**Kick-off: remote-control dart robot**

We make small parts and drive units for toy brands on our own lines. Several of these brands now want a complete toy from us: a remote-control robot that drives about and fires darts from a turning five-barrel drum in its chest. Each brand will sell it in its own colour, so a new colour must need neither painting nor new tooling. Plan for 100,000 a year.

**Driving.** It is for dry rooms with hard floors and firm, flat rugs up to 3 mm thick. It obeys our existing 2.4 GHz handset, must reach 0.4 m/s and turn on the spot. The eyes light up and it makes sounds.

**Size.** With the arms down, at most 160 mm wide, 170 mm long and 190 mm high. At most 550 g with cells.

**Supply.** 4.5 V from AA cells (IEC LR6, 14.5 × 50.5 mm), which can be reached only with a tool. A reversed cell must do no harm.

**Darts.** The dart exists: a soft head with a tail tube 6 mm outside, 5 mm inside and 32 mm long. The child loads five from the front. One command fires one dart, and all five can be fired within 3 s. The energy of a shot stays below 0.08 J. Solid objects 1.5 mm thick or more, such as nails, pen refills and toothpicks, must not be fired. A child may hold the drum while it turns, and nothing may break.

**Arms.** Shoulders and elbows are set by hand and stay put. Each hand holds a 15 g accessory by a round bar of 8 mm.

**Rough play.** It must withstand 50 N pushing back on the face or on a dart in its barrel, and 20 N at a hand in any direction.

**Standards.** EN 71-1 and EN 62115.

Processes and suppliers are open.

# The design

**1. What the brief asks of the drives**

I size for the full 550 g, or 5.4 N. Speeding up at 1.5 m/s² with a tenth of the weight as rolling drag takes (0.55 × 1.5 + 0.54) × 0.0295 / 2 = 0.020 N m at each 59 mm wheel. Five shots in 3 s means a barrel every 0.6 s. The worst loads are a child's: 50 N on face or dart, and 20 N at a hand.

**2. Turning on the spot: two wheels and a castor**

Tracks are the obvious alternative. With 80 mm on the floor and a friction of 0.7, turning takes 0.7 × 5.4 × 80 / 4 = 76 N mm. At 85 mm between the tracks that is 0.026 N m at each 59 mm sprocket, more than a motor's rated 0.025 at the wheel. Two driven wheels with a swivel castor 105 mm behind them avoid this scrubbing.

Each wheel has a 130 motor and three spur stages: 44/10 × 44/14 × 50/14 = 49 to 1. The motor's 2.7 mN m at stall gives 2.7 × 49 × 0.75 = 0.10 N m. Two stages (15.7 to 1) would give only 0.7 × 15.7 × 0.82 = 9 mN m in steady running, barely more than the 0.54 × 0.0295 / 2 = 0.008 N m that rolling alone takes. At 150 rpm the toy does π × 0.059 × 2.5 = 0.46 m/s. The 3 mm steel axles run in greased seats moulded into the gearbox halves.

**3. Keeping a tall toy upright: cells in the floor**

Three cells lie crosswise under the base, their axes 12.7 mm above the floor. At drum height they would raise the centre of mass by 69 × 92 / 450 = 14 mm. The price is ground clearance: the door stands 3.8 mm above the floor. The controller ramps the motors over 0.3 s, so that a reversal doesn't lift the tail.

The contacts lie about 0.7 mm deep in channels. A plus pole reaches them; the flat end of a reversed cell doesn't.

**4. Firing without accurate stopping: a spring in every barrel**

One striker behind the drum would need each barrel to stop in line with it. At 160°/s a barrel on a 27 mm radius moves 75 mm/s, so a stop 20 ms late is 1.5 mm off, while the dart has 0.1 mm of play per side.

So each barrel has its own plunger and spring, which the child cocks with the dart. A nylon latch then slides in front of the plunger and presses on the dart's tail. A fixed acetal ramp with an 8° rise pushes the latch in as it passes and frees the plunger.

- **Spring:** 0.205 N/mm, 1.75 N at rest and 4.9 N cocked over 15.5 mm. It stores (1.75 + 4.9) / 2 × 15.5 = 52 mJ.
- **Barrel circle:** spring seat 8.2 + latch spring 8.8 + latch heel 10 = 27 mm radius. With its sockets, that makes a drum of 72 mm.
- **Lean:** the torso leans back 22°. A level shot from 0.1 m would be on the floor in 0.14 s.

**5. Firing only the right dart: a pin in every bore**

A fixed 4.4 mm pin stands in each 6.2 mm bore and leaves a ring of 0.9 mm. The dart's tube slides over it; a solid rod of 1.5 mm is too thick for the ring. The plunger is a cup with a hole, which slides on the pin.

**6. One shot per command, and a child's hand on the drum**

Timing the motor would fail as the cells run down, so a lever switch counts the spring cups on the drum's back.

A third 130 motor drives the drum through a worm, 24 × 44/14 × 56/14 = 302 to 1. The worm's lead angle of 5.7° holds the drum at rest. A shot needs an estimated 0.06 N m; running torque is 0.7 × 302 × 0.35 = 74 mN m. At stall the train could give 0.28 N m, so a toothed clutch under a 13 N spring lets a held drum slip, at an estimated 0.15 N m when greased. The spindle runs in the gear case, and the drum's rim on an acetal strip in the chest.

**7. Arms that stay put**

Motors would add mass for poses that the brief wants set by hand. Each joint is a moulded pin in an eye, with a rubber ring of 2 mm cord squeezed to 1.6 mm. The accessory needs 0.015 × 9.81 × 0.074 = 0.011 N m, against an estimated 0.12. The hand is a clip of 8 mm with a 7.5 mm mouth.

**8. A colour per brand: moulded through and through**

- **Shells, wheels, drum and arms:** injection-moulded ABS, coloured in the resin. Most walls are 1.5 to 1.6 mm, with draft and rounded inside corners. Bosses of 5.5 mm take 2.6 mm thread-forming screws.
- **Gears, worm, spindle, plungers, castor fork:** acetal. Worm wheel, clutch plate and latches are PA6, since they slide on acetal.
- **Others:** TPE tyres stretched into a groove, a PP castor wheel, a smoked PC visor.
- **Metal:** knurled steel axles, stamped and nickel-plated contacts, coiled springs.
- **Bought:** motors, speaker, switches, plugs, gear pins, rubber rings, screws.

**9. Leads that meet at one edge**

The board, with the radio receiver and its wire aerial, sits behind the drum's gear case, with the sockets for base, head and speaker on its top edge. The eyes' lead has a loop, so it can be plugged in with the chest lifted 50 mm. Cells, eyes and speaker have plugs of their own kinds. Each motor has a resettable fuse that holds 0.25 A.

**Order of assembly**

1. Fit contacts in the tray, lower in the meshed gear train with axles and motors, and screw on the lid.
2. Fit switch, castor and base cover, then the lower torso and the drum's strip.
3. Build gear case, drum and board as one unit on the bench, and lay it in from above.
4. Fit the speaker, and plug in its lead and those from the base.
5. Screw head and ramp to the upper torso, plug in the eyes' lead, and close the chest.
6. Snap on the arms, load the cells and shut the door.

For service, one captive screw opens the cell door and four open the chest. The arms' hooks aren't meant to come off.

**Check against the brief**

- **Size:** met, 143 × 151 × 169 mm against 160 × 170 × 190.
- **Mass:** met on the estimate of 450 g against 550; to be weighed.
- **Speed, turning:** met with fresh cells and one driven wheel per side. Even at full running torque a motor does 9400 × (1 − 0.7 / 2.7) = 7000 rpm, which gives 0.44 m/s against 0.4. How far the cells may run down has to be worked out.
- **Rugs:** met for clearance, 3.8 mm. Soft pile and the 18 mm castor wheel at a rug's edge are to be tested.
- **Cells:** met. 4.5 V, a screwed door, and no contact for a reversed cell.
- **Lights and sound:** met, an eye board behind two windows and a 28 mm speaker.
- **Handset:** receiver and aerial are on the board; obeying the handset, and range, to be tested.
- **Loading:** met, from the front with 4.9 N a dart.
- **Five shots in 3 s:** not shown. At 7000 rpm the drum turns at 139°/s and takes 5 × 72 / 139 = 2.6 s, which leaves 0.4 s for all starts and stops, and less with worn cells. If timing shows more than 3 s, the drum needs a faster gear.
- **One dart per command:** open, since it hangs on the counting switch, which has only about 1° of lever travel to spare when the drum rests in its bearings' play. The tolerances must be added up, and the switch set closer to the cups if they use that up.
- **Energy:** met, 0.052 J stored against 0.08.
- **Solid objects:** not met. The gap is 0.9 mm, but the pin is 35 mm long, and a rod pushed in could bend it aside: in ABS, 3 × 2300 × 25 × 0.6 / 35³ = 2.4 N across its tip opens the gap to 1.5 mm, and a nail could then be fired at a face. Before release the pins must become steel, seated so that they can't tilt, and be tried with nails, refills and toothpicks. The seat has still to be worked out: a 4.4 mm steel pin by itself takes 3 × 210000 × 18.4 × 0.6 / 35³ = 162 N to bend as far, but it would stand in a barrel floor of 1.5 mm ABS, with only 1.5 mm behind it to the gear case. It needs a deeper drum, or a steel plate that joins the five pins. The model still has the ABS pins, without that seating. A foreign tube of the dart's size would still fire.
- **Held drum:** to be tested; the slip torque rises to an estimated 0.2 N m if the clutch's teeth run dry.
- **Poses and accessory:** bar size met; friction to be tested.
- **50 N on the face:** to be tested. At the top of the face it pulls with 50 × 27 / (2 × 9) = 75 N on each neck screw, and the head's 1.5 mm wall must pass that on; its stress round the bosses is still to be calculated.
- **50 N on a dart:** to be tested. The push is 27 mm off the axis and puts about 1350 / 26 = 52 MPa into the acetal spindle. That is near its yield, and the step under the clutch spring is sharp: it needs a radius, and the spindle more thickness.
- **20 N at a hand:** to be tested. The forearm's tongue sees about 35 MPa, close to ABS's yield, so it must become thicker than its 4 mm or be moulded in a stronger resin.
- **Colour:** met, by coloured resin in the same moulds.
- **100,000 a year:** not shown; mould cavities, cycle times and assembly times are to be planned.
- **EN 71-1, EN 62115:** to be tested.

Trade-offs I accept: the three motors and the counting switch share one plug type, so a final test must catch swapped plugs. The wheels have no encoders, so the child corrects the course.

design.py (build123d, millimetres) builds the pieces and their assembly, and ends with product, the parts list, where each made piece names the folder of its shop programs. Its other words: bodies: what moves as one, the first standing still; joins: how the copies of a body hold; joints: a tree, each at 0 in the pose drawn; flexible: thin and springy; stops: copies that meet at the end of a range; couples: gears, screws, belts and cables; followers: pushed along until they touch; rolls: how it runs on the floor; springs: their two ends; cables: drawn only; order: each copy with the way it comes from, and how far; show: about six seconds of the product at work; set: formed after fitting; along: threaded on before the wire is fixed; yearly: how many are made in a year; spec: the ratings, loads, sizes and flows of such a product; drives: what moves each axis; tools: tool points with their payload. Part 1 of 3:

FILE: design.py
"""Remote-control toy robot with a five-barrel dart drum in its chest."""

import functools
import math
from bisect import bisect
from itertools import accumulate

from build123d import *


DRAFT = 0.6
SHELL_DRAFT = 0.8
SHUT_DRAFT = 4  # of windows and notches, in which the mould's halves shut on each other
CORNER_R, ROOT_R = 0.75, 0.4  # inside corners between walls, and at the roots of ribs and bosses
GATE_WELL_H = 0.6  # room for a gate's vestige in a face that seats or runs
SKIN = 1.6  # wall of torso and base cover
LIMB_WALL = 1.5  # wall of head, arms and wheels
WALL = 1.5  # wall of gear cases and drum
LAP, HEAD_LAP = 1.4, 0.7  # height of the lips at the seams
REVEAL = 0.4  # the groove along the torso's seam
BOSS_D, PILOT_D, CLEAR_D, WELL_D = 5.5, 2.15, 2.9, 5.4  # for 2.6 mm thread-forming screws

# Gears, all
MODULE, PRESSURE_ANGLE, THINNING = 0.5, 20, 0.07
PINION_Z, WHEEL_Z, STEP_Z, AXLE_Z = 10, 44, 14, 50  # wheel drive, 49 to 1
WORM_WHEEL_Z, DRUM_Z = 24, 56  # drum drive, 302 to 1
WHEEL_FACE, STEP_FACE, WORM_STEP_FACE, PINION_FACE, OUTPUT_FACE = 2.5, 4, 5, 4, 3.4
PIN_D, PIN_BORE, SHAFT_BORE = 2, 2.1, 1.96  # the motors' shafts are knurled to 2.1
WORM_D, WORM_ROOT_D, WORM_L, WORM_LEAD = 6, 3.75, 9, math.pi * MODULE
GATE_R, GATE_WELL_D = 4.6, 3  # a well sinks the gate under each compound gear's thrust face
WORM_GROOVE = 0.35  # width at the groove's floor, for 0.1 of backlash

# Wheels; z runs outward from the robot's middle
AXLE_H = 29.5
TYRE_IN, TYRE_OUT, TYRE_SEAT_R, TYRE_STRETCH, TYRE_RIBS, TYRE_RIB_H = 36, 49, 27.5, 0.6, 100, 0.5
RIM_IN, RIM_R, HUB_IN, HUB_D = 34.5, 28.4, 29.4, 7
WHEEL_DOME = [(29.2, TYRE_OUT), (28, 55, 9), (22, 60, 9), (12, 60.6), (9.5, 57.4, CORNER_R), (0, 57.4)]
WHEEL_ROOM = [(26.3, RIM_IN - 1), (26.1, 55, 5), (21.4, 58.5, 7), (12.8, 59.1, CORNER_R), (10.3, 55.9, CORNER_R + LIMB_WALL), (0, 55.9)]
GROOVES, GROOVE_W, GROOVE_H, GROOVE_ENDS = 15, 0.5, 0.35, ((30, 2), (22.5, -20))
AXLE_D, AXLE_BORE, AXLE_SEAT, AXLE_IN, AXLE_L, AXLE_POINT = 3, 2.97, 3.2, 1.5, 50, 0.3  # knurled to 3.2
AXLE_GEAR_X, AXLE_HUB_X, AXLE_HUB_D = 1, 11.75, 6.6

# Swivel castor under the tail, all
CASTOR_Y, TRAIL, REAR_R, REAR_W, REAR_RIM_W, REAR_SEAT = 105.4, 5, 9, 7, 5.8, 3.35
FORK_IN, FORK_T, CROWN_H, STEM_D, STEM_TOP = REAR_W / 2 + 0.25, 2, 19.4, 6.2, 33.6
SWIVEL_H, REAR_AXLE_L = CROWN_H + FORK_T + 0.4, 12

# Chassis: tray and lid meet at the axle's height
NOSE_R, NOSE_X = 16, 29
NOSE_END, TUB_X, TUB_FRONT, TUB_BACK, TUB_H = 41.6, 45, 32, 59.5, 9.5
SECOND_Y = MODULE * (AXLE_Z + STEP_Z) / 2
FIRST_Y = SECOND_Y + MODULE * (WHEEL_Z + STEP_Z) / 2
MOTOR_Y = FIRST_Y + MODULE * (WHEEL_Z + PINION_Z) / 2
SECOND_X, FIRST_X, PINION_X, MOTOR_X = 7.4, 11.15, 11.4, 13.2  # outer faces of the gears, front of the motor
SECOND_PIN_L, FIRST_PIN_L = 18, 26
SEAT_RIBS = [(13, 2, 0, 8), (8.85, 2.4, 15.6, 5), (3.6, 1.6, FIRST_Y, 5), (12.9, 2.6, FIRST_Y, 5), (12.35, 1.5, 43, 22)]  # x, thickness, y, length
THRUST_PAD = (11.65, 0.5, 3.6)  # x, thickness, width: the first gears run on these, clear of the motors' ribs
CRADLE_X = (18, 31)
FRONT_SCREW, TAIL_SCREW, LID_SCREW, DOWEL = (21, 14), (20, 99), (14, 63.5), (21, -8)
SPIGOT_WELL_D, LEAD_WAY_W = 6.1, 6  # a motor's plug, 5.8 x 4.5, passes its way in any turn

# Cell bay for three IEC LR6 cells, 14.5 x 50.5, all
CELL_PITCH, CELL_Y, CELL_H, CELL_L, CELL_D = 15, 64.7, 12.7, 50.3, 14.3
BAY_X, BAY_BACK, BAY_RIM, BAY_TOP = 27.5, 88.5, 5.3, AXLE_H - TUB_H
CONTACT_T, CONTACT_EDGE, CONTACT_H, CONTACT_PLAY = 0.4, 4.3, 13, 0.1  # the plates lie sunk in narrow channels, which only a plus pole enters
TAG_W, TAG_L, TAG_SHIFT = 2.6, 5, 4.8
BRIDGE_W, END_W = CELL_PITCH + 2 * CONTACT_EDGE, CONTACT_EDGE + TAG_SHIFT + TAG_W / 2
END_TAG = (END_W - TAG_W) / 2
CELL_SPRING = dict(wire=0.45, outer=5.4, active_coils=4, free_length=9, fitted_length=round(2 * (BAY_X - CONTACT_T) - CELL_L, 2))
DOOR_SCREW_Y, DOOR_EAR_H, DOOR_TAB_X, DOOR_TAB_W, DOOR_TAB_H = 35, 7.7, 16, 8, 6.5
DOOR_SLOT_H, DOOR_SWING, SCOOP = 2.4, 25, (18, 14, 7)  # the scoop takes a fingertip beside the first cell's plus end: x, width, depth
KEEPER_T = 0.5  # the washer that keeps the door's screw captive
SWITCH_Y, SWITCH_H = 80, 33

# Base cover: rows of (y, half width, height, fullness across, fullness up)
COVER_RIM = 27.5
FENDER = [(-34, 45, 12, 7, 4.5), (-31.5, 48.4, 18.5, 8, 4.5), (-25, 52.8, 27.6, 9, 5.5), (-16, 54.3, 34.4, 10, 6.5), (-7, 54.7, 38, 11, 7.5), (2, 54.8, 39.2, 11, 7.5),
          (12, 54.5, 37.9, 11, 7), (22, 53.6, 33.7, 10, 6.5), (32, 52.2, 29, 9, 6), (45, 50.8, 25.3, 8, 5), (60, 49.6, 22.5, 8, 5), (75, 47.4, 20, 7, 4.5),
          (92, 43, 17.8, 6, 4), (105, 36.5, 15, 5, 4), (111.5, 28, 11.5, 4, 4), (114, 18, 8, 4, 4)]
ARCH_R, ARCH_X = 31.2, 33.5
BROW = [(36, 46, 25), (48.5, 48, 8), (55.5, 58), (60, 58), (60, 20)]  # the fender's front edge
NOTCH = [(12.95, -32.5), (9.4, -28.05)]
NOTCH_LIP, NOTCH_LIP_Z = 1.2, 47.2  # behind the notch, so that the skin ends in a land
COLLAR_Y, COLLAR_FOOT, COLLAR_TOP, COLLAR_CROWN = 21.8, (41.3, 42.3, 46), (39.6, 40.3, 72), (69.3, 9, 56)
COLLAR_COVE = 0.5  # radius at the collar's foot
DISH_Y, DISH_FLOOR, DISH_TOP, WAIST_H = 25, (28, 29), (41.5, 48, 67), 53
WAIST_SCREWS, WAIST_HOLE = [(14, 21), (12, 42)], (32, 14, 8)

# Torso: x across, y back along the drum's axis, z up from the seam
LEAN_BACK, DRUM_AT = 22, (0, -10.5, 104.5)
CHEST = [(-1, 39.1, 39.1, 2, 2), (3, 39.7, 40.1, 2, 2), (6, 40.8, 42.3, 2.15, 2.8), (9, 42.2, 45.2, 2.6, 4.7), (13, 43.7, 50, 3.1, 8.3),
         (19, 44.9, 56.5, 3.3, 13), (27, 45.3, 60.3, 3.3, 15), (37, 44.9, 60, 3.2, 13),
         (47, 43.7, 56, 3.2, 7.5), (57, 42, 50.5, 3.2, 4.5), (66, 39.4, 44.5, 3, 3.4), (74, 34.5, 36, 2.5, 2.6), (81, 25.5, 25.7, 2.2, 2.2),
         (85.5, 15.5, 15.5, 2, 2), (87.3, 5, 5, 2, 2)]  # the shoulders are no wider than the seam, so that the core leaves an even wall
BELLY = [(row[0], row[1], depth, 2, 2) for row, depth in zip(CHEST, (39.1, 39.5, 39.9, 40.3, 40.7, 41.2, 41.5, 41.2, 40, 37.8, 34.5, 29.5, 22.8, 14.5, 5))]
RING_R, RING_BEVEL = 36.4, 15
VENTS, VENT_W, VENT_ANGLE, VENT_DEPTH = [(35.8, 45.8, 9), (35.1, 41.9, 11.6)], 2.1, 22, 19  # x, z, length
NECK_H, NECK_X, NECK_BACK, NECK_R = 45.45, 29, 47, 8  # the pocket in which the head sits
CHIN_NOTCH, NECK_HOLE = (1.9, 8.5, 3), (38.5, 7, 5.5)
TORSO_SCREWS, TORSO_WELL_D, WELL_NOTCH_H = [(38.6, 43.9), (27, 70.3)], 7.8, 41
GRILLE, GRILLE_W = [(3.6, 21), (7, 17), (10.4, 10)], 1.6  # z, length
SPEAKER_Y = 81
GLIDE_R, GLIDE_T, GLIDE_Y, GLIDE_W, GLIDE_ARC = 36.1, 1.4, 2.5, 3, 80  # the greased strip behind the ring is the drum's front bearing
RAMP_T, RAMP_SCREW, RAMP_SEAT = 2.6, (7, 31), 38.6
RAMP = [(37.2, 94), (35.55, 75), (33.9, 56), (37, 46)]

# Drum: seen from behind, z is the depth behind its face
DRUM_R, BARRELS, BARREL_R, DRUM_ANGLE = 36, 5, 27, 85
DISH_RIM_R, DISH_R, FACE_DEPTH, SKIRT = 31, 26.4, 2.5, 7
SOCKET_FOOT_D, SOCKET_TOP_D, MOUTH_D, DART_BORE, SOCKET_TOP, SOCKET_FLOOR = 17.2, 14.2, 11.3, 6.2, -4, 5
CAP_R, CAP_TOP_R, CAP_TOP, CAP_SLOT, CAP_ANGLE = 16.3, 15, 0.8, (25, 3, 0.5), 69
CAP_HOLE_D, CAP_COLLAR, CAP_HOOK = 26, 10, (6, 1.1, 0.7)  # hook: width, thickness, barb
DART_D, GUARD_D, GUARD_TIP, GUARD_WEB = 6, 4.4, 7, 18
PLUNGER_D, PLUNGER_BORE, PLUNGER_EYE, PLUNGER_Z, PLUNGER_L, STROKE, PLUNGER_LEAD = 8.6, 6.8, 4.95, 11, 15.5, 15.5, 0.3
PLUNGER_GATE_R, PLUNGER_GATE_W = 2.85, 1.6
BARREL_BORE, BARREL_LEAD, BARREL_D, PLATE_R, DRUM_SCREW_R = 8.9, 0.6, 11.3, 33.3, 22
WING_L, WING_T, WING_ANGLE = 9, 1.1, 3  # ramps on both sides of each spring cup, which lift the counting switch's lever either way
LATCH_Z, LATCH_T, LATCH_W, LATCH_IN, LATCH_NOSE_R, LATCH_PLAY, LATCH_RELIEF = 22.7, 3, 13, 17, 35, 0.2, 1.4
LATCH_BITE, LATCH_HEEL, LATCH_EAR = (PLUNGER_D - DART_D) / 2 + 0.3, 2, 1.5  # a set latch presses on the dart's tail with 0.6 N and so keeps it in
DRUM_ROOT_R = 0.3  # a quarter of the wall of barrels, cups and guides
BODY_Z, BACK_Z, SPRING_SEAT_R = LATCH_Z - LATCH_PLAY, LATCH_Z + LATCH_T + LATCH_PLAY, 8.2
BARREL_END = PLUNGER_Z + PLUNGER_L + STROKE
LAUNCH_SPRING = dict(wire=0.5, outer=6.25, active_coils=14, free_length=38, fitted_length=round(BARREL_END - PLUNGER_Z - WALL, 2))  # 5 N cocked, 0.05 J
LATCH_SPRING = dict(wire=0.25, outer=3, active_coils=10, free_length=14, fitted_length=round(LATCH_IN - SPRING_SEAT_R, 2))

# Drum drive, all
SPINDLE_D, SPINDLE_KEYS, SPINDLE_TIP, SPINDLE_STEP, JOURNAL_D, TAIL_JOURNAL_D = 6.4, (8, 1.8), LATCH_Z - 0.1, 42, 10.4, 8.4
KEY_TIP, KEY_POINT = SPINDLE_TIP + 1.4, 1  # the keys' pointed ends are in the clutch plate while its spring is still free
CLUTCH_IN, CLUTCH_R, CLUTCH_T, CLUTCH_TEETH, CLUTCH_TOOTH, CLUTCH_FLANK = 6.2, 8.5, 3, 6, 0.7, 25
BACK_END, CLUTCH_Z = BACK_Z + WALL, BACK_Z + 2.2  # the back plate is thicker under the clutch
# The spring gives 13 N, and 14.9 N with the plate lifted. Greased (friction 0.2 on teeth, keys and washer) the clutch slips at 0.15 N m, and with dry teeth (0.3) at 0.2
CLUTCH_SPRING = dict(wire=1, outer=10.8, active_coils=3.5, free_length=15.8, fitted_length=round(SPINDLE_STEP - CLUTCH_Z - CLUTCH_T, 2))
CASE_FRONT, CASE_SPLIT, CASE_BACK = 45, 54.4, 63.8
CASE = [(23, -17, 5), (31, -9, 5), (31, 17, 8), (25, 37.5, 5)]
CASE_SCREWS, CASE_EAR, EAR_T = [(-24, 9), (15, -13.6), (26.4, 19.5), (-15, -13.6)], (34.8, -6, 50.6), 2.8
CASE_TIES = (None, -90, 15, -90)  # the way from each screw's boss to the wall that it is joined to
CASE_BUFFER = (26, 26, 66)  # posts that bear on the torso's rear screw wells when a dart is pushed in
WORM_WHEEL_AT, DRUM_MOTOR_X, WORM_GAP, DRUM_PIN_L = (15.5, 17), 7, 3.5, 16
WORM_H = WORM_WHEEL_AT[1] + MODULE * WORM_WHEEL_Z / 2 + WORM_D / 2 - MODULE
OUTPUT_GEAR_Z, IDLER_Z, CASE_CRADLE_X = 54.3, 60.5, (2, -10.5)
COUNTER_AT, COUNTER_PILOT_D, LEAD_GUARD = (0.4, -13.7), 1.35, (-12.2, -12.5)  # the lever switch that counts the barrels, also when the drum rests in its bearings' play
LEDGE_L, LEDGE_T, LEDGE_H = 12, 1.2, 1.2  # the switch's foot stands against this ledge, which takes the lever's push
BOARD, BOARD_H, BOARD_Z, BOARD_T, BOARD_SCREW, BOARD_RESTS = (44, 32), 3.5, 67.5, 1.6, (18.5, -2), (8, 14.5)
# The board's -y edge is on top, where a hand reaches the sockets for base, head and speaker; the drum unit's own two are plugged on the bench
SOCKETS = {"J1": (16.5, -1), "J2": (-4, -1), "J3": (4, -1), "J4": (4, 1), "J5": (-6, 1), "J6": (-18, -1), "J7": (-11, -1)}  # x, edge of the board
# Side-entry headers: span of the outer pins, width, length before and behind the pins, height, depth of the mouth, row of the pins on the board
JST_PH, JST_XH = (2, 5.9, 6.25, 1.35, 4.8, 5, 9.6), (2.5, 7.4, 9.2, 2.3, 6.1, 5, 9.6)
PICOBLADE_2, PICOBLADE_3 = (1.25, 4.25, 4.45, 1.05, 3.5, 3, 11.4), (2.5, 5.5, 4.45, 1.05, 3.5, 3, 11.4)
# Cells, eyes and speaker each have a plug of their own kind, so that none of them fits a motor's socket
SERIES = {**dict.fromkeys(SOCKETS, JST_PH), "J1": JST_XH, "J6": PICOBLADE_3, "J7": PICOBLADE_2}
PLUG_GRIP, AERIAL_AT, BOARD_CORNER, BOARD_HOLE_D = 1.75, (18.5, 12.5), 2, 2.4
RISER_Z, EYE_LOOP = 75.3, [(-1, 40.8, 43), (-8, 40.2, 48), (-17, 39.8, 49.5), (-21, 39.8, 53.5), (-17, 39.8, 57.5), (-5, 39.8, 58), (8, 39.8, 59), (16, 38.4, 64.5)]

# Head: z is the depth
HEAD_H, HEAD_ABOVE, HEAD_BELOW = 58.5, (2.8, 3.2), (5, 3.2)
FACE = [(9, 24.8, 14.4, 11.8), (11, 26.4, 15.2, 12.3), (15, 27.6, 15.9, 12.7), (20, 28.1, 16.3, 13)]
SKULL = [FACE[-1], (28, 27.7, 15.9, 12.7), (35, 26.4, 14.6, 12), (40.5, 23.8, 12.2, 10.4), (44, 19, 8.2, 7.4)]
VISOR, VISOR_CORNERS, VISOR_Z, VISOR_T, VISOR_GAP = (22.8, 12.8, 10.3), ((3.4, 3.6), (6, 4)), 9.3, 1.6, 0.3
VISOR_FLAT = VISOR[2] - 0.25  # a flat on the visor's lower edge leaves room for its gate
HEAD_SCREW_X, VISOR_PILOT_D, EYE_X, EYE_Y, EYE_D = 17, 2.3, 7.5, 1, 10
EYE_BOARD, EYE_BOARD_Z, EYE_BOARD_T, EYE_LEAD = (42, 13), 17, 1, (1.7, -3.5)
EYE_PEG, EYE_PEG_D = (13, -4), 1.8
NECK_BOSS, NECK_BOSS_L, RUNNER_W, RUNNER_L = (17, 30), 3, 1.4, 18  # the head stands on two runners, with a screwed boss in each

# Arms: z runs outward from the inner face, y up, x backward
SHOULDER_AT = (56.8, 27.5, 37.5)
SHOULDER_R, SHOULDER_T, ARM_R, ARM_T, UPPER_ARM = 15.8, 14.5, 14, 13.7, 29.3
DISC_R, DISC_FOOT_R, DISC_DROP, DISC_FACE, DISC_FOOT, DISC_NECK_R = 15.5, 19.2, 3.2, -2.8, -10.6, 8.4
CUP_R, CUP_X, CATCH_X, KEY_W = 13.2, 42.8, 41.1, 7  # the disc's seat in the torso, and the two keys that pass through it
HOOK_R, HOOK_W, HOOK_T, HOOK_BARB, HOOK_LEAD = 10.8, 10, 2, 0.8, 2.8  # 27 N snaps an arm on; 20 N outward at the hand gives 18 MPa in a hook
PIVOT_D, PIVOT_END, ELBOW_PIN_D, ELBOW_SEAT = 6.6, -6, 9, 5.2
RING_BORE, RING_CORD, RING_GAP = 10, 2, 1.6  # greased friction rings, squeezed by a fifth: 0.12 N m
FOREARM_Z, TONGUE_T, TONGUE_W, EYE_R = 6.85, 4, 5, 8.6
ELBOW_BEND, CRANK = 48, 40  # the tongue is cranked, so that its slot stays under the elbow
ELBOW_RANGE = (ELBOW_BEND - 90, ELBOW_BEND)  # from a right angle to straight
FOREARM_T = 5.3
FOREARM = [(-19, 9.3, 4), (-42.5, 10.4), (-42.5, -9.5), (-36, -10.4), (-21, -10.2, 8)]
RECESS_AT, RECESS_R = (-30.5, 0), 5.2
CLIP_AT, CLIP_R, CLIP_BORE_R, CLIP_MOUTH = -44.4, 5.8, 4, 7.5  # for a bar of 8
HAND = [(-38, 10.9), (-47.8, 10.9, 1), (-47.4, -1.1, 0.6), (-44.6, -1.1), (-44.6, -3.2), (-47.8, -3.2, 0.6), (-47.8, -12, 1.2), (-45.4, -12, 1), (-41, -8.8), (-38, -8.8)]

# Bought units
MOTOR_D, MOTOR_FLATS, MOTOR_L, MOTOR_CAP, MOTOR_TABS, MOTOR_SHAFT_L, MOTOR_BOSS_D, MOTOR_BOSS_H, MOTOR_TAB_X = 20.1, 15.1, 25, 5, 3, 9, 6.1, 1.6, 6.6
SLIDE_L, SLIDE_W, SLIDE_H, SLIDE_TRAVEL, SLIDE_PIN = 12.7, 6.9, 8, 4, 4.7
COUNTER_T, COUNTER_HOLES, COUNTER_HINGE, COUNTER_PINS, COUNTER_FOOT = 5.8, 3.25, (-5.4, 5.3), 5.08, 1.5
SPEAKER_R, SPEAKER_RIM, GASKET_T, WASHER_D, WASHER_T = 14, 2, 0.6, 9, 0.8
BLACK = "#1f1f1e plastic"

TORSO = Pos(*DRUM_AT) * Rot(-LEAN_BACK, 0, 0)
BEHIND = TORSO * Location(Plane((0, 0, 0), x_dir=(-1, 0, 0), z_dir=(0, 1, 0)))
CUT = Mode.SUBTRACT

# ---------------------------------------------------------------- features that many pieces share


def lean(height, draft=DRAFT):
    return abs(height) * math.tan(math.radians(draft))


def polar(radius, angle):
    return radius * math.cos(math.radians(angle)), radius * math.sin(math.radians(angle))


def both(x, *rest):
    return [(x, *rest), (-x, *rest)]


class Post(BasePartObject):
    """A drafted round boss, pin or cored hole along z: d across at its tip, wider at its root."""

    def __init__(self, d, root, tip, draft=DRAFT, mode=Mode.ADD):
        plane, high = Plane((0, 0, root), x_dir=(1, 0, 0), z_dir=(0, 0, tip - root)), abs(tip - root)
        super().__init__(Solid.make_cone(d / 2 + lean(high, draft), d / 2, high, plane) if draft else Solid.make_cylinder(d / 2, high, plane), mode=mode)


class Rib(BasePartObject):
    """A drafted block along z: x by y at its tip, with corners of radius r, larger at its root."""

    def __init__(self, x, y, root, tip, r=0, draft=DRAFT, mode=Mode.ADD):
        more = lean(tip - root, draft)
        with BuildSketch(Plane((0, 0, root), x_dir=(1, 0, 0), z_dir=(0, 0, tip - root))) as foot:
            RectangleRounded(x + 2 * more, y + 2 * more, r + more) if r else Rectangle(x + 2 * more, y + 2 * more)
        super().__init__(drafted(foot.sketch, tip - root, draft), mode=mode)


class WallBoss(BasePartObject):
    """A drafted boss, d across at its tip, whose flanks run straight on into a wall that lies at this angle from x."""

    def __init__(self, d, angle, root, tip, mode=Mode.ADD):
        with BuildSketch(Plane.XY.offset(root)) as foot:
            SlotCenterPoint(polar(d / 2, angle), (0, 0), d + 2 * lean(tip - root))
        super().__init__(drafted(foot.sketch, tip - root), mode=mode)


def drafted(sketch, height, draft=DRAFT):
    """A level sketch drawn up or down by height, narrowing as it goes."""
    face = sketch.faces()[0]
    solid = Solid.extrude(face, (0, 0, height))
    walls = [wall for wall in solid.faces() if abs(wall.normal_at().Z) < 0.5]
    return solid.draft(walls, Plane(face.center(), z_dir=(0, 0, height)), draft) if draft else solid


def outline(points, plane=Plane.XY):
    """A face through (u, v) corners; a third number rounds that corner."""
    with BuildSketch(plane) as sketch:
        with BuildLine():
            Polyline(*[p[:2] for p in points], close=True)
        make_face()
        for u, v, radius in (p for p in points if len(p) > 2):
            fillet(sketch.vertices().sort_by_distance((u, v))[0], radius)
    return sketch.sketch


def mirrored(points):
    return [*points, *[(-p[0], *p[1:]) for p in points[::-1]]]


def turned(points):
    """A solid of revolution about z through (radius, z) corners."""
    return Solid.revolve(outline(points, Plane.XZ).face(), 360, Axis.Z)


def prism(points, plane, start, end):
    """An outline on a plane, drawn along that plane's normal from start to end."""
    return Solid.extrude(outline(points, plane.offset(start)).face(), plane.z_dir * (end - start))


class Rod(BasePartObject):
    """A plain cylinder along x."""

    def __init__(self, d, start, end, mode=Mode.ADD):
        super().__init__(Solid.make_cylinder(d / 2, abs(end - start), Plane.YZ.offset(min(start, end))), mode=mode)


def block(x0, x1, y0, y1, z0, z1):
    return Solid.make_box(abs(x1 - x0), abs(y1 - y0), abs(z1 - z0), Plane((min(x0, x1), min(y0, y1), min(z0, z1))))


def corners(part, inside=True):
    """The sharp edges in a solid's inside corners, or else its sharp outer edges."""
    first, found = {}, ShapeList()
    for face in part.faces():
        for edge in face.edges():
            normal = face.normal_at(edge @ 0.5)
            if edge in first and normal.get_angle(first[edge]) > 30 and (first[edge].cross(normal).dot(edge % 0.5) > 0) == inside:
                found.append(edge)
            first[edge] = normal
    return found


def room_corners(room, rim):
    """The edges of a room that become the inside corners of a piece; those at its open rim, z = rim, are left out."""
    return [edge for edge in corners(room, inside=False) if abs(edge.center().Z - rim) > 1.1]


def pilot(mouth, bottom, d=PILOT_D):
    """A cored hole for a thread-forming screw, with its lead-in."""
    way = math.copysign(1, bottom - mouth)
    return turned([(0, mouth), (CLEAR_D / 2, mouth), (d / 2, mouth + 0.5 * way), (d / 2 - lean(bottom - mouth), bottom), (0, bottom)])


def bore(d, z0, z1, lead=0.3):
    """A plain bore with a lead-in at both ends."""
    return turned([(0, z0), (d / 2 + lead, z0), (d / 2, z0 + lead), (d / 2, z1 - lead), (d / 2 + lead, z1), (0, z1)])


def teeth(count, z=0.0):
    """An involute spur outline with a tooth on +x."""
    pitch_r, pressure = MODULE * count / 2, math.radians(PRESSURE_ANGLE)
    base_r, tip_r, root_r = pitch_r * math.cos(pressure), pitch_r + MODULE, pitch_r - 1.25 * MODULE
    involute = lambda angle: math.tan(angle) - angle
    half = lambda r: math.degrees((math.pi * MODULE / 2 - THINNING) / 2 / pitch_r + involute(pressure) - involute(math.acos(min(base_r / r, 1))))
    low_r, edges = base_r if base_r > root_r + 0.1 else root_r, []
    for k in range(count):
        at = lambda r, side, tooth=k: Vector(*polar(r, 360 * tooth / count + side * half(r)), z)
        for side in (-1, 1):
            edges.append(Edge.make_three_point_arc(at(low_r, side), at(pitch_r, side), at(tip_r, side)))
            if low_r > root_r:
                edges.append(Edge.make_line(at(root_r, side), at(low_r, side)))
        edges += [Edge.make_line(at(tip_r, -1), at(tip_r, 1)), Edge.make_line(at(root_r, 1), at(root_r, -1, k + 1))]
    return Face(Wire(edges))


def meshed(phase, count, other, line):
    """The angle of a tooth of the gear that lies in the direction line from a gear with a tooth at phase."""
    return line + 180 - 180 / other - (phase - line) * count / other


def arch(y, base, a, h, m, n, steps=14, slope=0.0, tilt=0.0):
    """The arch (x / a)^m + (z / h)^n = 1 across y. Its sides lean in by slope; tilt leans its plane."""
    turns = [math.pi / 2 * (k / 200) ** 4 for k in range(1, 170)]
    fine = [Vector(a, 0)]
    for t in sorted([*turns, *(math.pi / 2 - t for t in turns)]):
        z = abs(h) * math.sin(t) ** (2 / n)
        fine.append(Vector((a - slope * z) * math.cos(t) ** (2 / m), z))
    run = [0, *accumulate((q - p).length for p, q in zip(fine, fine[1:]))]
    spots = [(bisect(run, s := run[-1] * k / steps) - 1, s) for k in range(steps)]
    side = [fine[i] + (fine[i + 1] - fine[i]) * ((s - run[i]) / (run[i + 1] - run[i])) for i, s in spots]
    up = Vector(0, tilt, math.copysign(1, h))
    points = [Vector(p.X, y, base) + up * p.Y for p in [*side, Vector(0, abs(h)), *(Vector(-p.X, p.Y) for p in side[::-1])]]
    ways = [(Vector(-slope, 0, 0) + up * way).normalized() * (run[-1] / steps) for way in (1, -1)]
    return Edge.make_spline(points, ways, parameters=list(range(len(points))), scale=False)


def even(rows, count):
    """Rows at even steps, on curves that pass through the given ones and never overshoot them."""
    steps = [math.hypot(q[0] - p[0], max(abs(q[1] - p[1]), abs(q[2] - p[2]))) for p, q in zip(rows, rows[1:])]
    rates = [[(v - u) / s for u, v in zip(p, q)] for p, q, s in zip(rows, rows[1:], steps)]
    slopes = [rates[0], *([2 * u * v / (u + v) if u * v > 0 else 0 for u, v in zip(p, q)] for p, q in zip(rates, rates[1:])), rates[-1]]
    out = []
    for i in range(count):
        s, k = i * sum(steps) / (count - 1), 0
        while k < len(steps) - 1 and s > steps[k]:
            s, k = s - steps[k], k + 1
        t, h = s / steps[k], steps[k]
        out.append([(1 + 2 * t) * (1 - t) ** 2 * u + t * (1 - t) ** 2 * h * p + t * t * (3 - 2 * t) * v + t * t * (t - 1) * h * q
                    for u, v, p, q in zip(rows[k], rows[k + 1], slopes[k], slopes[k + 1])])
    return out


def inset(rows, wall, count=28):
    """Even rows of the surface that lies wall inside that of the given rows."""
    rows, out = even(rows, count), []
    corner = lambda r: math.hypot(r[1], r[2]) * 2 ** (-2 / (r[3] + r[4]))
    for k, row in enumerate(rows):
        p, q = rows[max(k - 2, 0)], rows[min(k + 2, count - 1)]
        rates = [(q[1] - p[1]) / (q[0] - p[0]), (q[2] - p[2]) / (q[0] - p[0]), (corner(q) - corner(p)) / (q[0] - p[0])]
        steep = max(rates, key=abs)
        shift = wall * steep / math.hypot(1, steep)
        out.append((row[0] + shift, *(size + shift * rate - wall * math.hypot(1, rate) for size, rate in zip(row[1:3], rates)), *row[3:]))
    return out


def dome(rows, wall=0.0, side=1, base=0.0, past=0.0):
    """A smooth half body along y, above or below z = base. With wall: the room inside it, which reaches past the rim."""
    rows, wires, slope = inset(rows, wall), [], lean(1, SHELL_DRAFT)
    for y, a, h, *fullness in rows:
        tilt = slope * (1 - 2 * (y - rows[0][0]) / (rows[-1][0] - rows[0][0]))
        edge = arch(y, base - side * past, a, side * (h + past), *fullness, slope=slope, tilt=tilt)
        wires.append(Wire([edge, Edge.make_line(edge @ 1, edge @ 0)]))
    return Solid.make_loft(wires)


def rim(rows, wall, z):
    """The plan of a half body at its rim, wall inside the skin."""
    side = [Vector(a, y, z) for y, a, *_ in inset(rows, wall)]
    other = [Vector(-p.X, p.Y, z) for p in side[::-1]]
    return Face(Wire([Edge.make_spline(side), Edge.make_line(side[-1], other[0]), Edge.make_spline(other), Edge.make_line(other[-1], side[0])]))


def oval(z, a, top, bottom, above=HEAD_ABOVE, below=HEAD_BELOW):
    """The head's outline at depth z: arched above, squarer below."""
    return Rot(-90, 0, 0) * Wire([arch(-z, 0, a, top, *above, steps=7), arch(-z, 0, a, -bottom, *below, steps=7)])


# ---------------------------------------------------------------- base


def gear_case(wall, side):
    """Half of the wheel gearbox, above or below the axle, wall inside its skin: the round nose and the motors' tub."""
    rim_z, r = AXLE_H - side * bool(wall), NOSE_R - wall
    with BuildPart() as half:
        with BuildSketch(Plane.YZ):
            with Locations((0, AXLE_H)):
                Circle(r)
                Rectangle(2 * NOSE_END, 2 * r, align=(Align.MIN, Align.CENTER))
        extrude(amount=TUB_X, both=True)
        with Locations((0, 0)):
            Rib(2 * (NOSE_X - wall - lean(NOSE_R)), 2 * (NOSE_END - wall), rim_z, AXLE_H + side * (NOSE_R + 1), mode=Mode.INTERSECT)
        with Locations((0, (TUB_FRONT + TUB_BACK) / 2)):
            Rib(2 * (TUB_X - wall), TUB_BACK - TUB_FRONT - 2 * wall, rim_z, AXLE_H + side * (TUB_H - wall), r=2.4 - wall)
    return half.part


def can_outline(play=0.0):
    """The section of a 130 motor, flats toward y."""
    with BuildSketch() as can:
        Circle(MOTOR_D / 2 + play)
        Rectangle(2 * MOTOR_D, MOTOR_FLATS, mode=Mode.INTERSECT)
    return can.sketch


def gear_seats(side):
    """The ribs, cradles and screw tubes that tray and lid both have."""
    deep = AXLE_H + side * (NOSE_R - WALL / 2)
    with BuildPart() as seats:
        with Locations((0, 8.5)):
            Rib(1.2, 49, deep, AXLE_H)
        for x, thick, y, length in SEAT_RIBS:
            with Locations(*both(x, y)):
                Rib(thick, length, deep, AXLE_H)
        for x in CRADLE_X:
            with Locations(*both(x, (TUB_FRONT + TUB_BACK) / 2)):
                Rib(1.2, TUB_BACK - TUB_FRONT - WALL, deep, AXLE_H)
        with Locations(*both(*FRONT_SCREW)):
            Post(SPIGOT_WELL_D + 2.6, deep, AXLE_H)
        with Locations(*both(*DOWEL)):
            Post(4.4, deep, AXLE_H)
    return seats.part


def gear_room(side):
    """The room in the lid (side 1) or in the tray, with its corners rounded."""
    floor = BAY_TOP + WALL
    with BuildPart() as room:
        add([gear_case(WALL, side), *([tail_tub(WALL)] if side < 0 else [])])
        fillet(room_corners(room.part, AXLE_H), CORNER_R)
        add(gear_seats(side), mode=CUT)
        if side < 0:
            with Locations(*both(MOTOR_X + MOTOR_L + 0.9, MOTOR_Y)):
                Rib(1.4, 9, floor - 1, AXLE_H, mode=CUT)  # stops behind the motors
            with Locations(*both(*LID_SCREW)):
                Post(BOSS_D, floor - 1, AXLE_H, mode=CUT)
            with Locations((0, SWITCH_Y - 3.5), (0, SWITCH_Y + 3.5)):
                Rib(SLIDE_L + 3.4, 2.8, floor - 1, SWITCH_H + 2.5, mode=CUT)
        fillet(room_corners(room.part, AXLE_H), ROOT_R)
        with Locations(*both(THRUST_PAD[0], FIRST_Y)):
            Rib(*THRUST_PAD[1:], AXLE_H + side * (NOSE_R - WALL / 2), AXLE_H, mode=CUT)
        for way in (1, -1):  # beds of the motors
            add(Solid.extrude(Plane((way * MOTOR_X, MOTOR_Y, AXLE_H), x_dir=(0, 1, 0), z_dir=(1, 0, 0)) * can_outline(0.05).face(), (way * MOTOR_L, 0, 0)))
    return room.part


def shaft_seats():
    """Half-round seats for axles, gear pins and the motors' bosses."""
    with BuildPart() as seats:
        with Locations((0, 0, AXLE_H)):
            for way in (1, -1):
                Rod(AXLE_SEAT, way * 3, way * (NOSE_X + 1))
        for y, length in ((SECOND_Y, SECOND_PIN_L), (FIRST_Y, FIRST_PIN_L)):
            with Locations((0, y, AXLE_H)):
                Rod(PIN_D + 0.04, -length / 2 - 0.1, length / 2 + 0.1)
        with Locations((0, MOTOR_Y, AXLE_H)):
            Rod(MOTOR_BOSS_D + 0.1, -MOTOR_X - MOTOR_L - 2.2, MOTOR_X + MOTOR_L + 2.2)
    return seats.part


def cell_bay():
    middle, rim_z = (NOSE_END + BAY_BACK) / 2, BAY_TOP - CONTACT_H
    with BuildPart() as bay:
        with Locations((0, middle)):
            Rib(2 * BAY_X, BAY_BACK - NOSE_END, 0, BAY_TOP)
        with Locations(*both(BAY_X - 0.3, middle)):
            Rib(1.6, BAY_BACK - NOSE_END + 1, BAY_TOP + 0.5, rim_z, mode=CUT)  # end walls, thickened for the contacts' channels
        fillet([edge for edge in corners(bay.part, inside=False) if edge.center().Z > rim_z + 1], CORNER_R)
        with Locations((0, CELL_Y - CELL_PITCH / 2), (0, CELL_Y + CELL_PITCH / 2)):
            Rib(2 * BAY_X - 14, 1.2, BAY_TOP + 0.5, CELL_H + 3, mode=CUT)  # between the cells
        with Locations((0, BAY_BACK)):
            Rib(1.2, 2.8, BAY_TOP + 0.5, CELL_H - 3, mode=CUT)
        fillet([edge for edge in corners(bay.part, inside=False) if edge.center().Z > CELL_H], ROOT_R)
    return bay.part


# Contacts stand at the bay's ends: (side, middle, width, place of the tag from the middle)
CONTACTS = [place for way in (1, -1) for place in ((way, CELL_Y - way * CELL_PITCH / 2, BRIDGE_W, 0),
                                                   (way, CELL_Y + way * (CELL_PITCH - TAG_SHIFT + END_TAG), END_W, -way * END_TAG))]


def tab_slots(reach=3):
    return [block(x - DOOR_TAB_W / 2 - 0.15, x + DOOR_TAB_W / 2 + 0.15, BAY_BACK - 0.5, BAY_BACK + reach, DOOR_TAB_H - 0.05, DOOR_TAB_H + DOOR_SLOT_H) for x in (DOOR_TAB_X, -DOOR_TAB_X)]


def scoop(wall, root, tip):
    """The finger's pocket in front of the cell bay, grown by wall."""
    x, width, depth = SCOOP
    with BuildPart() as pocket:
        with Locations((x, NOSE_END - (depth + wall - 1.4 * (not wall)) / 2)):
            Rib(width + 2 * wall, depth + wall + 1.4 * (not wall), root, tip, r=1 + wall / 3)
    return pocket.part


def tail_tub(wall):
    with BuildPart() as tub:
        with Locations((0, (MOTOR_Y + 11 + BAY_BACK) / 2)):
            Rib(2 * (BAY_X + WALL - wall), BAY_BACK - MOTOR_Y - 11 + 2 * (WALL - wall), AXLE_H + 1, BAY_TOP + wall)
    return tub.part


def make_chassis_tray():
    floor = BAY_TOP + WALL
    with BuildPart() as tray:
        add(gear_case(0, -1))
        with Locations((0, (NOSE_END + BAY_BACK) / 2)):
            Rib(2 * (BAY_X + WALL + 0.2), BAY_BACK - NOSE_END + 2 * (WALL + 0.2), AXLE_H, BAY_RIM, r=1.5)
        add(Solid.extrude(rim(FENDER, SKIN + 0.5, AXLE_H), (0, 0, -WALL)) - block(-60, 60, -50, TUB_FRONT + 1, 0, 40))  # deck that closes the cover's tail
        fillet(corners(tray.part), CORNER_R)
        with Locations((0, CASTOR_Y)):  # the castor's bearing and its ribs
            Post(STEM_D + 3.6, AXLE_H - 1, SWIVEL_H)
            Post(STEM_D + 3.2, AXLE_H - 1, STEM_TOP - 0.2)
            Rib(28, 1.2, AXLE_H - 1, SWIVEL_H + 2)
        with Locations((0, (BAY_BACK + CASTOR_Y) / 2)):
            Rib(1.2, CASTOR_Y - BAY_BACK - 1, AXLE_H - 1, SWIVEL_H + 1)
        add(scoop(WALL + 0.1, AXLE_H - NOSE_R + 0.5, BAY_RIM))
        with Locations((0, DOOR_SCREW_Y)):
            Post(BOSS_D, AXLE_H - NOSE_R + 0.5, DOOR_EAR_H + KEEPER_T)
        fillet(corners(tray.part), ROOT_R)
        with Locations((0, SWITCH_Y - 3.5), (0, SWITCH_Y + 3.5)):
            Rib(SLIDE_L + 3.4, 2.8, floor - 1, SWITCH_H + 2.5)
        add([gear_room(-1), cell_bay()], mode=CUT)
        add(scoop(0, 0, AXLE_H - NOSE_R), mode=CUT)
        add(shaft_seats(), mode=CUT)
        with Locations((0, SWITCH_Y)):
            Rib(SLIDE_L + 0.15, SLIDE_W + 0.15, SWITCH_H + 2.5, SWITCH_H, draft=0, mode=CUT)
        for way, y, width, tag in CONTACTS:
            with Locations((way * (BAY_X - 1.5), y)):
                Rib(3, width + 2 * CONTACT_PLAY, BAY_RIM, BAY_TOP, mode=CUT)
            add(block(way * (BAY_X - 1.1), way * BAY_X, y + tag - TAG_W / 2 - CONTACT_PLAY, y + tag + TAG_W / 2 + CONTACT_PLAY, BAY_TOP, floor + CORNER_R), mode=CUT)
        add(tab_slots(), mode=CUT)
        with Locations((0, CASTOR_Y)):
            Post(STEM_D + 0.25, SWIVEL_H, STEM_TOP, mode=CUT)
            add(turned([(0, SWIVEL_H), (STEM_D / 2 + 0.65, SWIVEL_H), (STEM_D / 2, SWIVEL_H + 0.65), (0, SWIVEL_H + 0.65)]), mode=CUT)
        with Locations(*both(*FRONT_SCREW)):
            Post(SPIGOT_WELL_D, AXLE_H - NOSE_R, AXLE_H - WALL, mode=CUT)
        with Locations(*both(*FRONT_SCREW), *both(*TAIL_SCREW)):
            Post(CLEAR_D, AXLE_H - WALL, AXLE_H, draft=0, mode=CUT)
        with Locations(*both(*DOWEL)):
            add(pilot(AXLE_H, AXLE_H - 12.3), mode=CUT)
        with Locations(*both(*LID_SCREW)):
            add(pilot(AXLE_H, floor), mode=CUT)
        with Locations((0, DOOR_SCREW_Y)):
            add(pilot(DOOR_EAR_H + KEEPER_T, AXLE_H - NOSE_R + WALL + 0.5), mode=CUT)
    return tray.part


def make_gearbox_lid():
    with BuildPart() as lid:
        add(gear_case(0, 1))
        with Locations(*both(LID_SCREW[0], LID_SCREW[1] - 1)):
            Rib(7, 9, AXLE_H, AXLE_H + WALL, r=2)  # screw ears
        fillet(corners(lid.part), CORNER_R)
        add(gear_room(1), mode=CUT)
        add(shaft_seats(), mode=CUT)
        with Locations(*both(*DOWEL)):
            add(turned([(0, AXLE_H), (1, AXLE_H), (1, AXLE_H - 2), (0.7, AXLE_H - 2.5), (0, AXLE_H - 2.5)]))
            Post(2, AXLE_H + NOSE_R, AXLE_H + 2, mode=CUT)
        with Locations(*both(*FRONT_SCREW)):
            Post(SPIGOT_WELL_D, AXLE_H + NOSE_R, AXLE_H + WALL, mode=CUT)
        with Locations(*both(*FRONT_SCREW), *both(*LID_SCREW)):
            Post(CLEAR_D, AXLE_H, AXLE_H + WALL, draft=0, mode=CUT)
        with Locations(*both(MOTOR_X + MOTOR_L + 2, MOTOR_Y)):
            Rib(LEAD_WAY_W, 17, AXLE_H + TUB_H, AXLE_H + TUB_H - WALL - CORNER_R, r=1.5, draft=0, mode=CUT)  # ways for the motors' leads
    return lid.part


def make_battery_door():  # its plate ends at the tabs' sill, so that it swings open on them
    under = BAY_RIM - WALL
    with BuildPart() as door:
        with Locations((0, (NOSE_END + BAY_BACK - WALL - 0.2) / 2)):
            Rib(2 * (BAY_X + WALL + 0.2), BAY_BACK - NOSE_END + WALL + 0.2, BAY_RIM, under, r=1.5)
        add(scoop(WALL + 0.1, BAY_RIM, under))
        with Locations((0, NOSE_END - WALL - 1.2)):
            Rib(10, WALL, DOOR_EAR_H - WALL, under)  # the screw's ear steps up, so that the head clears the floor
        add(block(-5, 5, NOSE_END - WALL - 1, NOSE_END, under, BAY_RIM))
        add(prism(mirrored([(5, NOSE_END - WALL - 0.4), (5, DOOR_SCREW_Y - 4, 3)]), Plane.XY, DOOR_EAR_H - WALL, DOOR_EAR_H))
        with Locations((0, DOOR_SCREW_Y)):
            Post(CLEAR_D, DOOR_EAR_H - WALL, DOOR_EAR_H, draft=0, mode=CUT)
        for x in (DOOR_TAB_X, -DOOR_TAB_X):
            hook = [(BAY_BACK - 1.4, BAY_RIM), (BAY_BACK, BAY_RIM), (BAY_BACK, DOOR_TAB_H), (BAY_BACK + 1.5, DOOR_TAB_H), (BAY_BACK + 1.5, DOOR_TAB_H + 0.9),
                    (BAY_BACK + 1, DOOR_TAB_H + 1.3), (BAY_BACK - 1.4, DOOR_TAB_H + 1.3)]
            add(prism(hook, Plane.YZ, x - DOOR_TAB_W / 2, x + DOOR_TAB_W / 2))
        with Locations((0, CELL_Y - CELL_PITCH / 2), (0, CELL_Y + CELL_PITCH / 2)):
            Rib(2 * BAY_X - 8, 1, BAY_RIM, BAY_RIM + 1.4)
    return door.part


def contact_outline(width, tag, length=TAG_L):
    """A contact's blank: y up from the bay's ceiling, through which its tag passes."""
    a, b, tip = width / 2, TAG_W / 2, (0.5,) * (length == TAG_L)
    return [(-a, -CONTACT_H, 1), (a, -CONTACT_H, 1), *([] if tag else [(a, 0, 0.3), (b, 0)]), (tag + b, length, *tip), (tag - b, length, *tip), (tag - b, 0), (-a, 0, 0.3)]


def contact(width, tag):
    """A contact as fitted: its tag is folded over on top of the ceiling."""
    t, rise = CONTACT_T, WALL - CONTACT_T
    end = 2 * t + TAG_L - rise - math.pi / 2 * 1.5 * t
    with BuildPart() as plate:
        extrude(outline(contact_outline(width, tag, rise)), t, dir=(0, 0, 1))
        revolve(plate.faces().sort_by(Axis.Y)[-1], Axis((0, rise, 2 * t), (1, 0, 0)), 90)
        with Locations((tag, WALL + t / 2, 2 * t)):
            Box(TAG_W, t, end - 2 * t, align=(Align.CENTER, Align.CENTER, Align.MIN))
        fillet(plate.edges().filter_by(Axis.Y).group_by(Axis.Z)[-1], 0.5)
    return plate.part


def make_bridge_contact():
    return contact(BRIDGE_W, 0)


def make_end_contact():
    return contact(END_W, END_TAG)


def elliptic_cone(y, first, second):
    return Solid.make_loft([Wire.make_ellipse(a, b, Plane((0, y, z))) for a, b, z in (first, second)], ruled=True)


def cover_pockets(wall):
    """The dish in which the torso sits and the hollow round the switch, grown by wall."""
    (a, b), (c, d, z) = DISH_FLOOR, DISH_TOP
    with BuildPart() as pockets:
        add(elliptic_cone(DISH_Y, (a + 0.4 * wall, b + 0.4 * wall, WAIST_H - wall), (c + 0.4 * wall + wall, d + 0.4 * wall + 1.3 * wall, z)))
        with Locations((0, SWITCH_Y)):
            Rib(18 + 2 * wall, 10 + 2 * wall, WAIST_H - 3.5, SWITCH_H + SLIDE_H + 0.8 * (SKIN - wall), r=2.5 + wall, draft=12)
        fillet(pockets.edges().group_by(Axis.Z)[0], CORNER_R + wall)
    return pockets.part


def cover_openings(reach=60):
    """What the wheels and the gearbox's nose leave open."""
    with BuildPart() as openings:
        with BuildSketch(Plane.YZ.offset(ARCH_X), Plane.YZ.offset(-reach)):
            with Locations((0, AXLE_H)):
                Circle(ARCH_R)
                Trapezoid(2 * ARCH_R + 1, 10, 87.2, align=(Align.CENTER, Align.MAX))
        extrude(amount=reach - ARCH_X)
        add(prism(mirrored(BROW), Plane.XZ, 20, 60))
    return openings.part


def notch_plan(wall, z):
    return outline(mirrored([(NOTCH[0][0] + wall, -40), *[(x + wall / 2, y + wall) for x, y in NOTCH]]), Plane.XY.offset(z))


def brow_notch():
    return drafted(notch_plan(0, WAIST_H + 1), -12, SHUT_DRAFT)


def collar_ring(inward=0.0, outward=0.0):
    """The wall of the collar round the waist, grown inward and outward."""
    (a, b, foot), (c, d, top) = COLLAR_FOOT, COLLAR_TOP
    outer = elliptic_cone(COLLAR_Y, (a + outward, b + outward, foot), (c + outward, d + outward, top))
    return outer - elliptic_cone(COLLAR_Y, (a - 3.6 - inward, b - 4 - inward, foot), (c - 1.2 - inward, d - 1.2 - inward, top))

def make_base_cover():
    lid_top = AXLE_H + NOSE_R
    with BuildPart() as collar:
        add(dome(FENDER, base=COVER_RIM - 0.05))  # the coves at the collar's foot run out just under the skin
        add(collar_ring())
        fillet(corners(collar.part), COLLAR_COVE)
        add(collar_ring(0.7, 0.7), mode=Mode.INTERSECT)
        with Locations((0, COLLAR_CROWN[1], COLLAR_CROWN[0] - COLLAR_CROWN[2])):
            Rod(2 * COLLAR_CROWN[2], -50, 50, mode=Mode.INTERSECT)
    with BuildPart() as room:
        add(dome(FENDER, SKIN, base=COVER_RIM, past=1))
        add(cover_pockets(SKIN), mode=CUT)
        fillet([edge for edge in room_corners(room.part, COVER_RIM - 1) if edge.center().Y > NOTCH[1][1]], CORNER_R)
        with Locations(*both(*FRONT_SCREW)):
            Post(BOSS_D, WAIST_H - 1, AXLE_H + WALL, mode=CUT)
        with Locations(*both(*TAIL_SCREW)):
            Post(BOSS_D, WAIST_H - 1, AXLE_H, mode=CUT)
        with Locations(*[place for screw in WAIST_SCREWS for place in both(*screw)]):
            Post(BOSS_D, WAIST_H - 1, lid_top + 0.5, mode=CUT)
        fillet([edge for edge in room_corners(room.part, COVER_RIM - 1) if edge.is_closed], ROOT_R)
        add(drafted(notch_plan(NOTCH_LIP, WAIST_H), NOTCH_LIP_Z - WAIST_H, SHUT_DRAFT), mode=CUT)
    with BuildPart() as cover:
        add(dome(FENDER, base=COVER_RIM))
        add(cover_pockets(0) - collar_ring(-0.5, 4), mode=CUT)  # the dish ends in the collar
        add(collar.part)
        add(room.part, mode=CUT)
        add(cover_openings(), mode=CUT)
        add(brow_notch(), mode=CUT)
        with Locations(*both(*FRONT_SCREW)):
            add(pilot(AXLE_H + WALL, lid_top - 4), mode=CUT)
            Post(2.7, WAIST_H, lid_top - 4, mode=CUT)
        with Locations(*both(*TAIL_SCREW)):
            add(pilot(AXLE_H, AXLE_H + 11.5), mode=CUT)
        with Locations(*[place for screw in WAIST_SCREWS for place in both(*screw)]):
            add(pilot(WAIST_H, lid_top + 0.5), mode=CUT)
        with Locations((0, WAIST_HOLE[0])):
            Rib(*WAIST_HOLE[1:], WAIST_H, WAIST_H - SKIN, r=2.5, draft=0, mode=CUT)
        with Locations((0, SWITCH_Y)):
            Rib(2 * SLIDE_TRAVEL + 1, 4, SWITCH_H + SLIDE_H, SWITCH_H + SLIDE_H + SKIN, r=0.5, draft=0, mode=CUT)
    return cover.part


def make_wheel():
    outer, inner = (Vector(*polar(*end)) for end in GROOVE_ENDS)
    with BuildPart() as grooves:
        with BuildSketch(Plane.XY.offset(TYRE_OUT + 0.8)):
            with PolarLocations(0, GROOVES):
                SlotCenterPoint((outer + inner) / 2, inner, GROOVE_W)
        extrude(amount=12, taper=-DRAFT)
        with BuildSketch(Plane.XZ):  # their floor
            add(outline(mirrored(WHEEL_DOME[:4])))
            offset(amount=-GROOVE_H)
            split(bisect_by=Plane.YZ)
        revolve(axis=Axis.Z, mode=CUT)
    with BuildPart() as room:
        add(turned([(0, RIM_IN - 1), *WHEEL_ROOM]))
        Post(HUB_D, 58, HUB_IN, mode=CUT)
        with PolarLocations(14.5, 5):
            Rib(25, 1, 60, RIM_IN + 8, mode=CUT)
        fillet(room_corners(room.part, RIM_IN - 1), ROOT_R)
    with BuildPart() as wheel:
        add(turned([(0, RIM_IN), (RIM_R - 0.4, RIM_IN), (RIM_R, RIM_IN + 0.5), (RIM_R, TYRE_IN - 0.15), (TYRE_SEAT_R, TYRE_IN), (TYRE_SEAT_R, TYRE_OUT - 0.2), *WHEEL_DOME]))
        add([grooves.part, room.part], mode=CUT)
        Post(HUB_D, RIM_IN + 1, HUB_IN)
        add(turned([(0, HUB_IN), (2, HUB_IN), (AXLE_D / 2 + 0.1, HUB_IN + 0.5), (AXLE_D / 2 + 0.02, TYRE_IN + 3), (AXLE_BORE / 2, TYRE_IN + 4), (AXLE_BORE / 2, AXLE_IN + AXLE_L),
                    (1, AXLE_IN + AXLE_L), (0.9, 55.7), (0, 55.7)]), mode=CUT)
    return wheel.part


def make_tyre():
    pitch, root = 360 / TYRE_RIBS, AXLE_H - TYRE_RIB_H
    with BuildPart() as tyre:
        with BuildSketch(Plane.XY.offset(TYRE_IN)):
            Polygon(*[polar(r, (k + part) * pitch) for k in range(TYRE_RIBS) for r, part in ((root, -0.4), (AXLE_H, -0.25), (AXLE_H, 0.25), (root, 0.4))], align=None)
            Circle(TYRE_SEAT_R - TYRE_STRETCH, mode=CUT)  # stretched onto its seat
        extrude(amount=TYRE_OUT - TYRE_IN - 0.2)
    return tyre.part


def make_rear_wheel():  # z = 0 is its middle
    r, w, hub = REAR_R, REAR_W / 2, AXLE_D / 2 + 1.6
    side = [(hub, w), (hub + 0.1, 0.9), (r - 2, 0.9), (r - 1.9, REAR_RIM_W / 2), (r - 0.5, REAR_RIM_W / 2, 0.8)]
    with BuildPart() as wheel:
        add(turned([(0, w), *side, (r, 0), *[(radius, -z, *rest) for radius, z, *rest in side[::-1]], (0, -w)]))
        add(bore(AXLE_BORE, -w, w), mode=CUT)
    return wheel.part


def fork_bore(start, end):
    with BuildPart() as seat:
        with Locations((0, TRAIL, REAR_R)):
            Rod(REAR_SEAT, start, end)
    return seat.part


def make_castor_fork():  # z is the swivel's axis
    top, wide, front, back, foot = CROWN_H + FORK_T, FORK_IN + FORK_T, -4.6, TRAIL + 3.6, REAR_R - 3.6
    cheek = [(front, top), (back + lean(top - foot, 1), top), (back, foot, 3.4), (TRAIL - 3.2, foot, 3), (front + 0.1, CROWN_H - 2)]
    with BuildPart() as fork:
        add(prism(cheek, Plane.YZ, -2 * wide, 2 * wide))
        Rib(2 * wide, 40, top, foot, mode=Mode.INTERSECT)
        Rib(2 * FORK_IN - 0.2, 40, 0, CROWN_H, mode=CUT)
        Post(STEM_D + 2.6, top, SWIVEL_H, draft=0)  # thrust collar
        Post(STEM_D, SWIVEL_H, STEM_TOP)
        add([fork_bore(-2 * wide, 2 * wide), pilot(STEM_TOP, STEM_TOP - 9)], mode=CUT)
        Post(2.8, CROWN_H, STEM_TOP - 9, mode=CUT)
    return fork.part


def wire_pin(d, length, point=AXLE_POINT):
    with BuildPart() as pin:
        Cylinder(d / 2, length, align=(Align.CENTER, Align.CENTER, Align.MIN))
        chamfer(pin.edges().filter_by(GeomType.CIRCLE), point)
    return pin.part


def make_wheel_axle():  # knurled at both ends
    return wire_pin(AXLE_D, AXLE_L)


def make_rear_axle():  # knurled under its wheel
    return wire_pin(AXLE_D, REAR_AXLE_L)


def make_motor_pinion():
    with BuildPart() as pinion:
        extrude(teeth(PINION_Z), PINION_FACE, dir=(0, 0, 1))
        add(bore(SHAFT_BORE, 0, PINION_FACE, 0.15), mode=CUT)
    return pinion.part


def stepped_gear(count, step_face):
    with BuildPart() as gear:
        extrude(teeth(count), WHEEL_FACE, dir=(0, 0, 1))
        extrude(teeth(STEP_Z, WHEEL_FACE), step_face, dir=(0, 0, 1))
        add(bore(PIN_BORE, 0, WHEEL_FACE + step_face), mode=CUT)
    return gear.part


def make_compound_gear():
    with BuildPart() as gear:
        add(stepped_gear(WHEEL_Z, STEP_FACE))
        with Locations((GATE_R, 0)):
            Post(GATE_WELL_D, 0, GATE_WELL_H, draft=20, mode=CUT)
    return gear.part


def make_worm_wheel():
    return stepped_gear(WORM_WHEEL_Z, WORM_STEP_FACE)


def make_axle_gear():
    length, rim_r = AXLE_HUB_X - AXLE_GEAR_X, MODULE * AXLE_Z / 2 - 2.2
    with BuildPart() as gear:
        extrude(teeth(AXLE_Z), OUTPUT_FACE, dir=(0, 0, 1))
        Post(2 * rim_r, OUTPUT_FACE, 1.8, mode=CUT)
        Post(AXLE_HUB_D, 1.8, length)
        add(bore(AXLE_BORE, 0, length), mode=CUT)
    return gear.part


def make_worm():  # single start, right-handed
    flank = (WORM_D / 2 + 0.1 - WORM_ROOT_D / 2) * math.tan(math.radians(PRESSURE_ANGLE))
    section = [(WORM_ROOT_D / 2, -WORM_GROOVE / 2), (WORM_D / 2 + 0.1, -WORM_GROOVE / 2 - flank), (WORM_D / 2 + 0.1, WORM_GROOVE / 2 + flank), (WORM_ROOT_D / 2, WORM_GROOVE / 2)]
    turn = Solid.sweep(outline(section, Plane.XZ).face(), Wire([Edge.make_helix(WORM_LEAD, WORM_LEAD, WORM_ROOT_D / 2)]), is_frenet=True)
    with BuildPart() as worm:
        Cylinder(WORM_D / 2, WORM_L, align=(Align.CENTER, Align.CENTER, Align.MIN), rotation=(0, 0, 45))
        for k in range(-1, math.ceil(WORM_L / WORM_LEAD) + 1):
            add(Pos(0, 0, k * WORM_LEAD) * turn, mode=CUT)
        add(bore(SHAFT_BORE, 0, WORM_L, 0.15), mode=CUT)
    return worm.part


# ---------------------------------------------------------------- torso and drum


def ring_bevel():
    """Cuts the chest ring's front and its bore."""
    profile = [(0, -5), (50, -5), (50, lean(50 - RING_R, RING_BEVEL)), (RING_R, 0), (RING_R, 4.5), (0, 4.5)]
    return Rot(-90, 0, 0) * turned(profile)


def neck_pocket(wall):
    """The hollow between the shoulders in which the head sits, grown by wall."""
    with BuildPart() as pocket:
        with Locations((0, (NECK_BACK - 12) / 2)):
            Rib(2 * (NECK_X + wall), NECK_BACK + 12 + 2 * wall, NECK_H + 25, NECK_H - wall, draft=2)
        fillet(pocket.edges().group_by(Axis.Z)[0] + pocket.edges().group_by(Axis.Z)[1], NECK_R + wall)
    return pocket.part


def vents(front=-1):
    with BuildPart() as slots:
        with BuildSketch(Plane.XZ.offset(-VENT_DEPTH)):
            for x, z, length in VENTS:
                for way in (1, -1):
                    with Locations((way * x, z)):
                        SlotOverall(length, VENT_W, rotation=-way * VENT_ANGLE)
        extrude(amount=VENT_DEPTH - front)
    return slots.part


def grille(side, back=90):
    with BuildPart() as slots:
        with BuildSketch(Plane.XZ.offset(-back)):
            for z, length in GRILLE:
                with Locations((0, side * z)):
                    SlotOverall(length, GRILLE_W)
        extrude(amount=back - SPEAKER_Y - 1.6)
    return slots.part


def speaker_holder(side):
    """A rib with a groove that takes the speaker's rim."""
    y = SPEAKER_Y
    with BuildPart() as holder:
        with Locations((0, y - 0.55)):
            Rib(20, 3.4, side * 30, side * 9)
        add(Rot(-90, 0, 0) * turned([(0, y - 4), (SPEAKER_R - 1.4, y - 4), (SPEAKER_R - 1.4, y - 1.25), (SPEAKER_R + 0.05, y - 1.12), (SPEAKER_R + 0.05, y + 0.02),
                                     (SPEAKER_R - 1.4, y + 0.15), (SPEAKER_R - 1.4, y + 3), (0, y + 3)]), mode=CUT)
    return holder.part
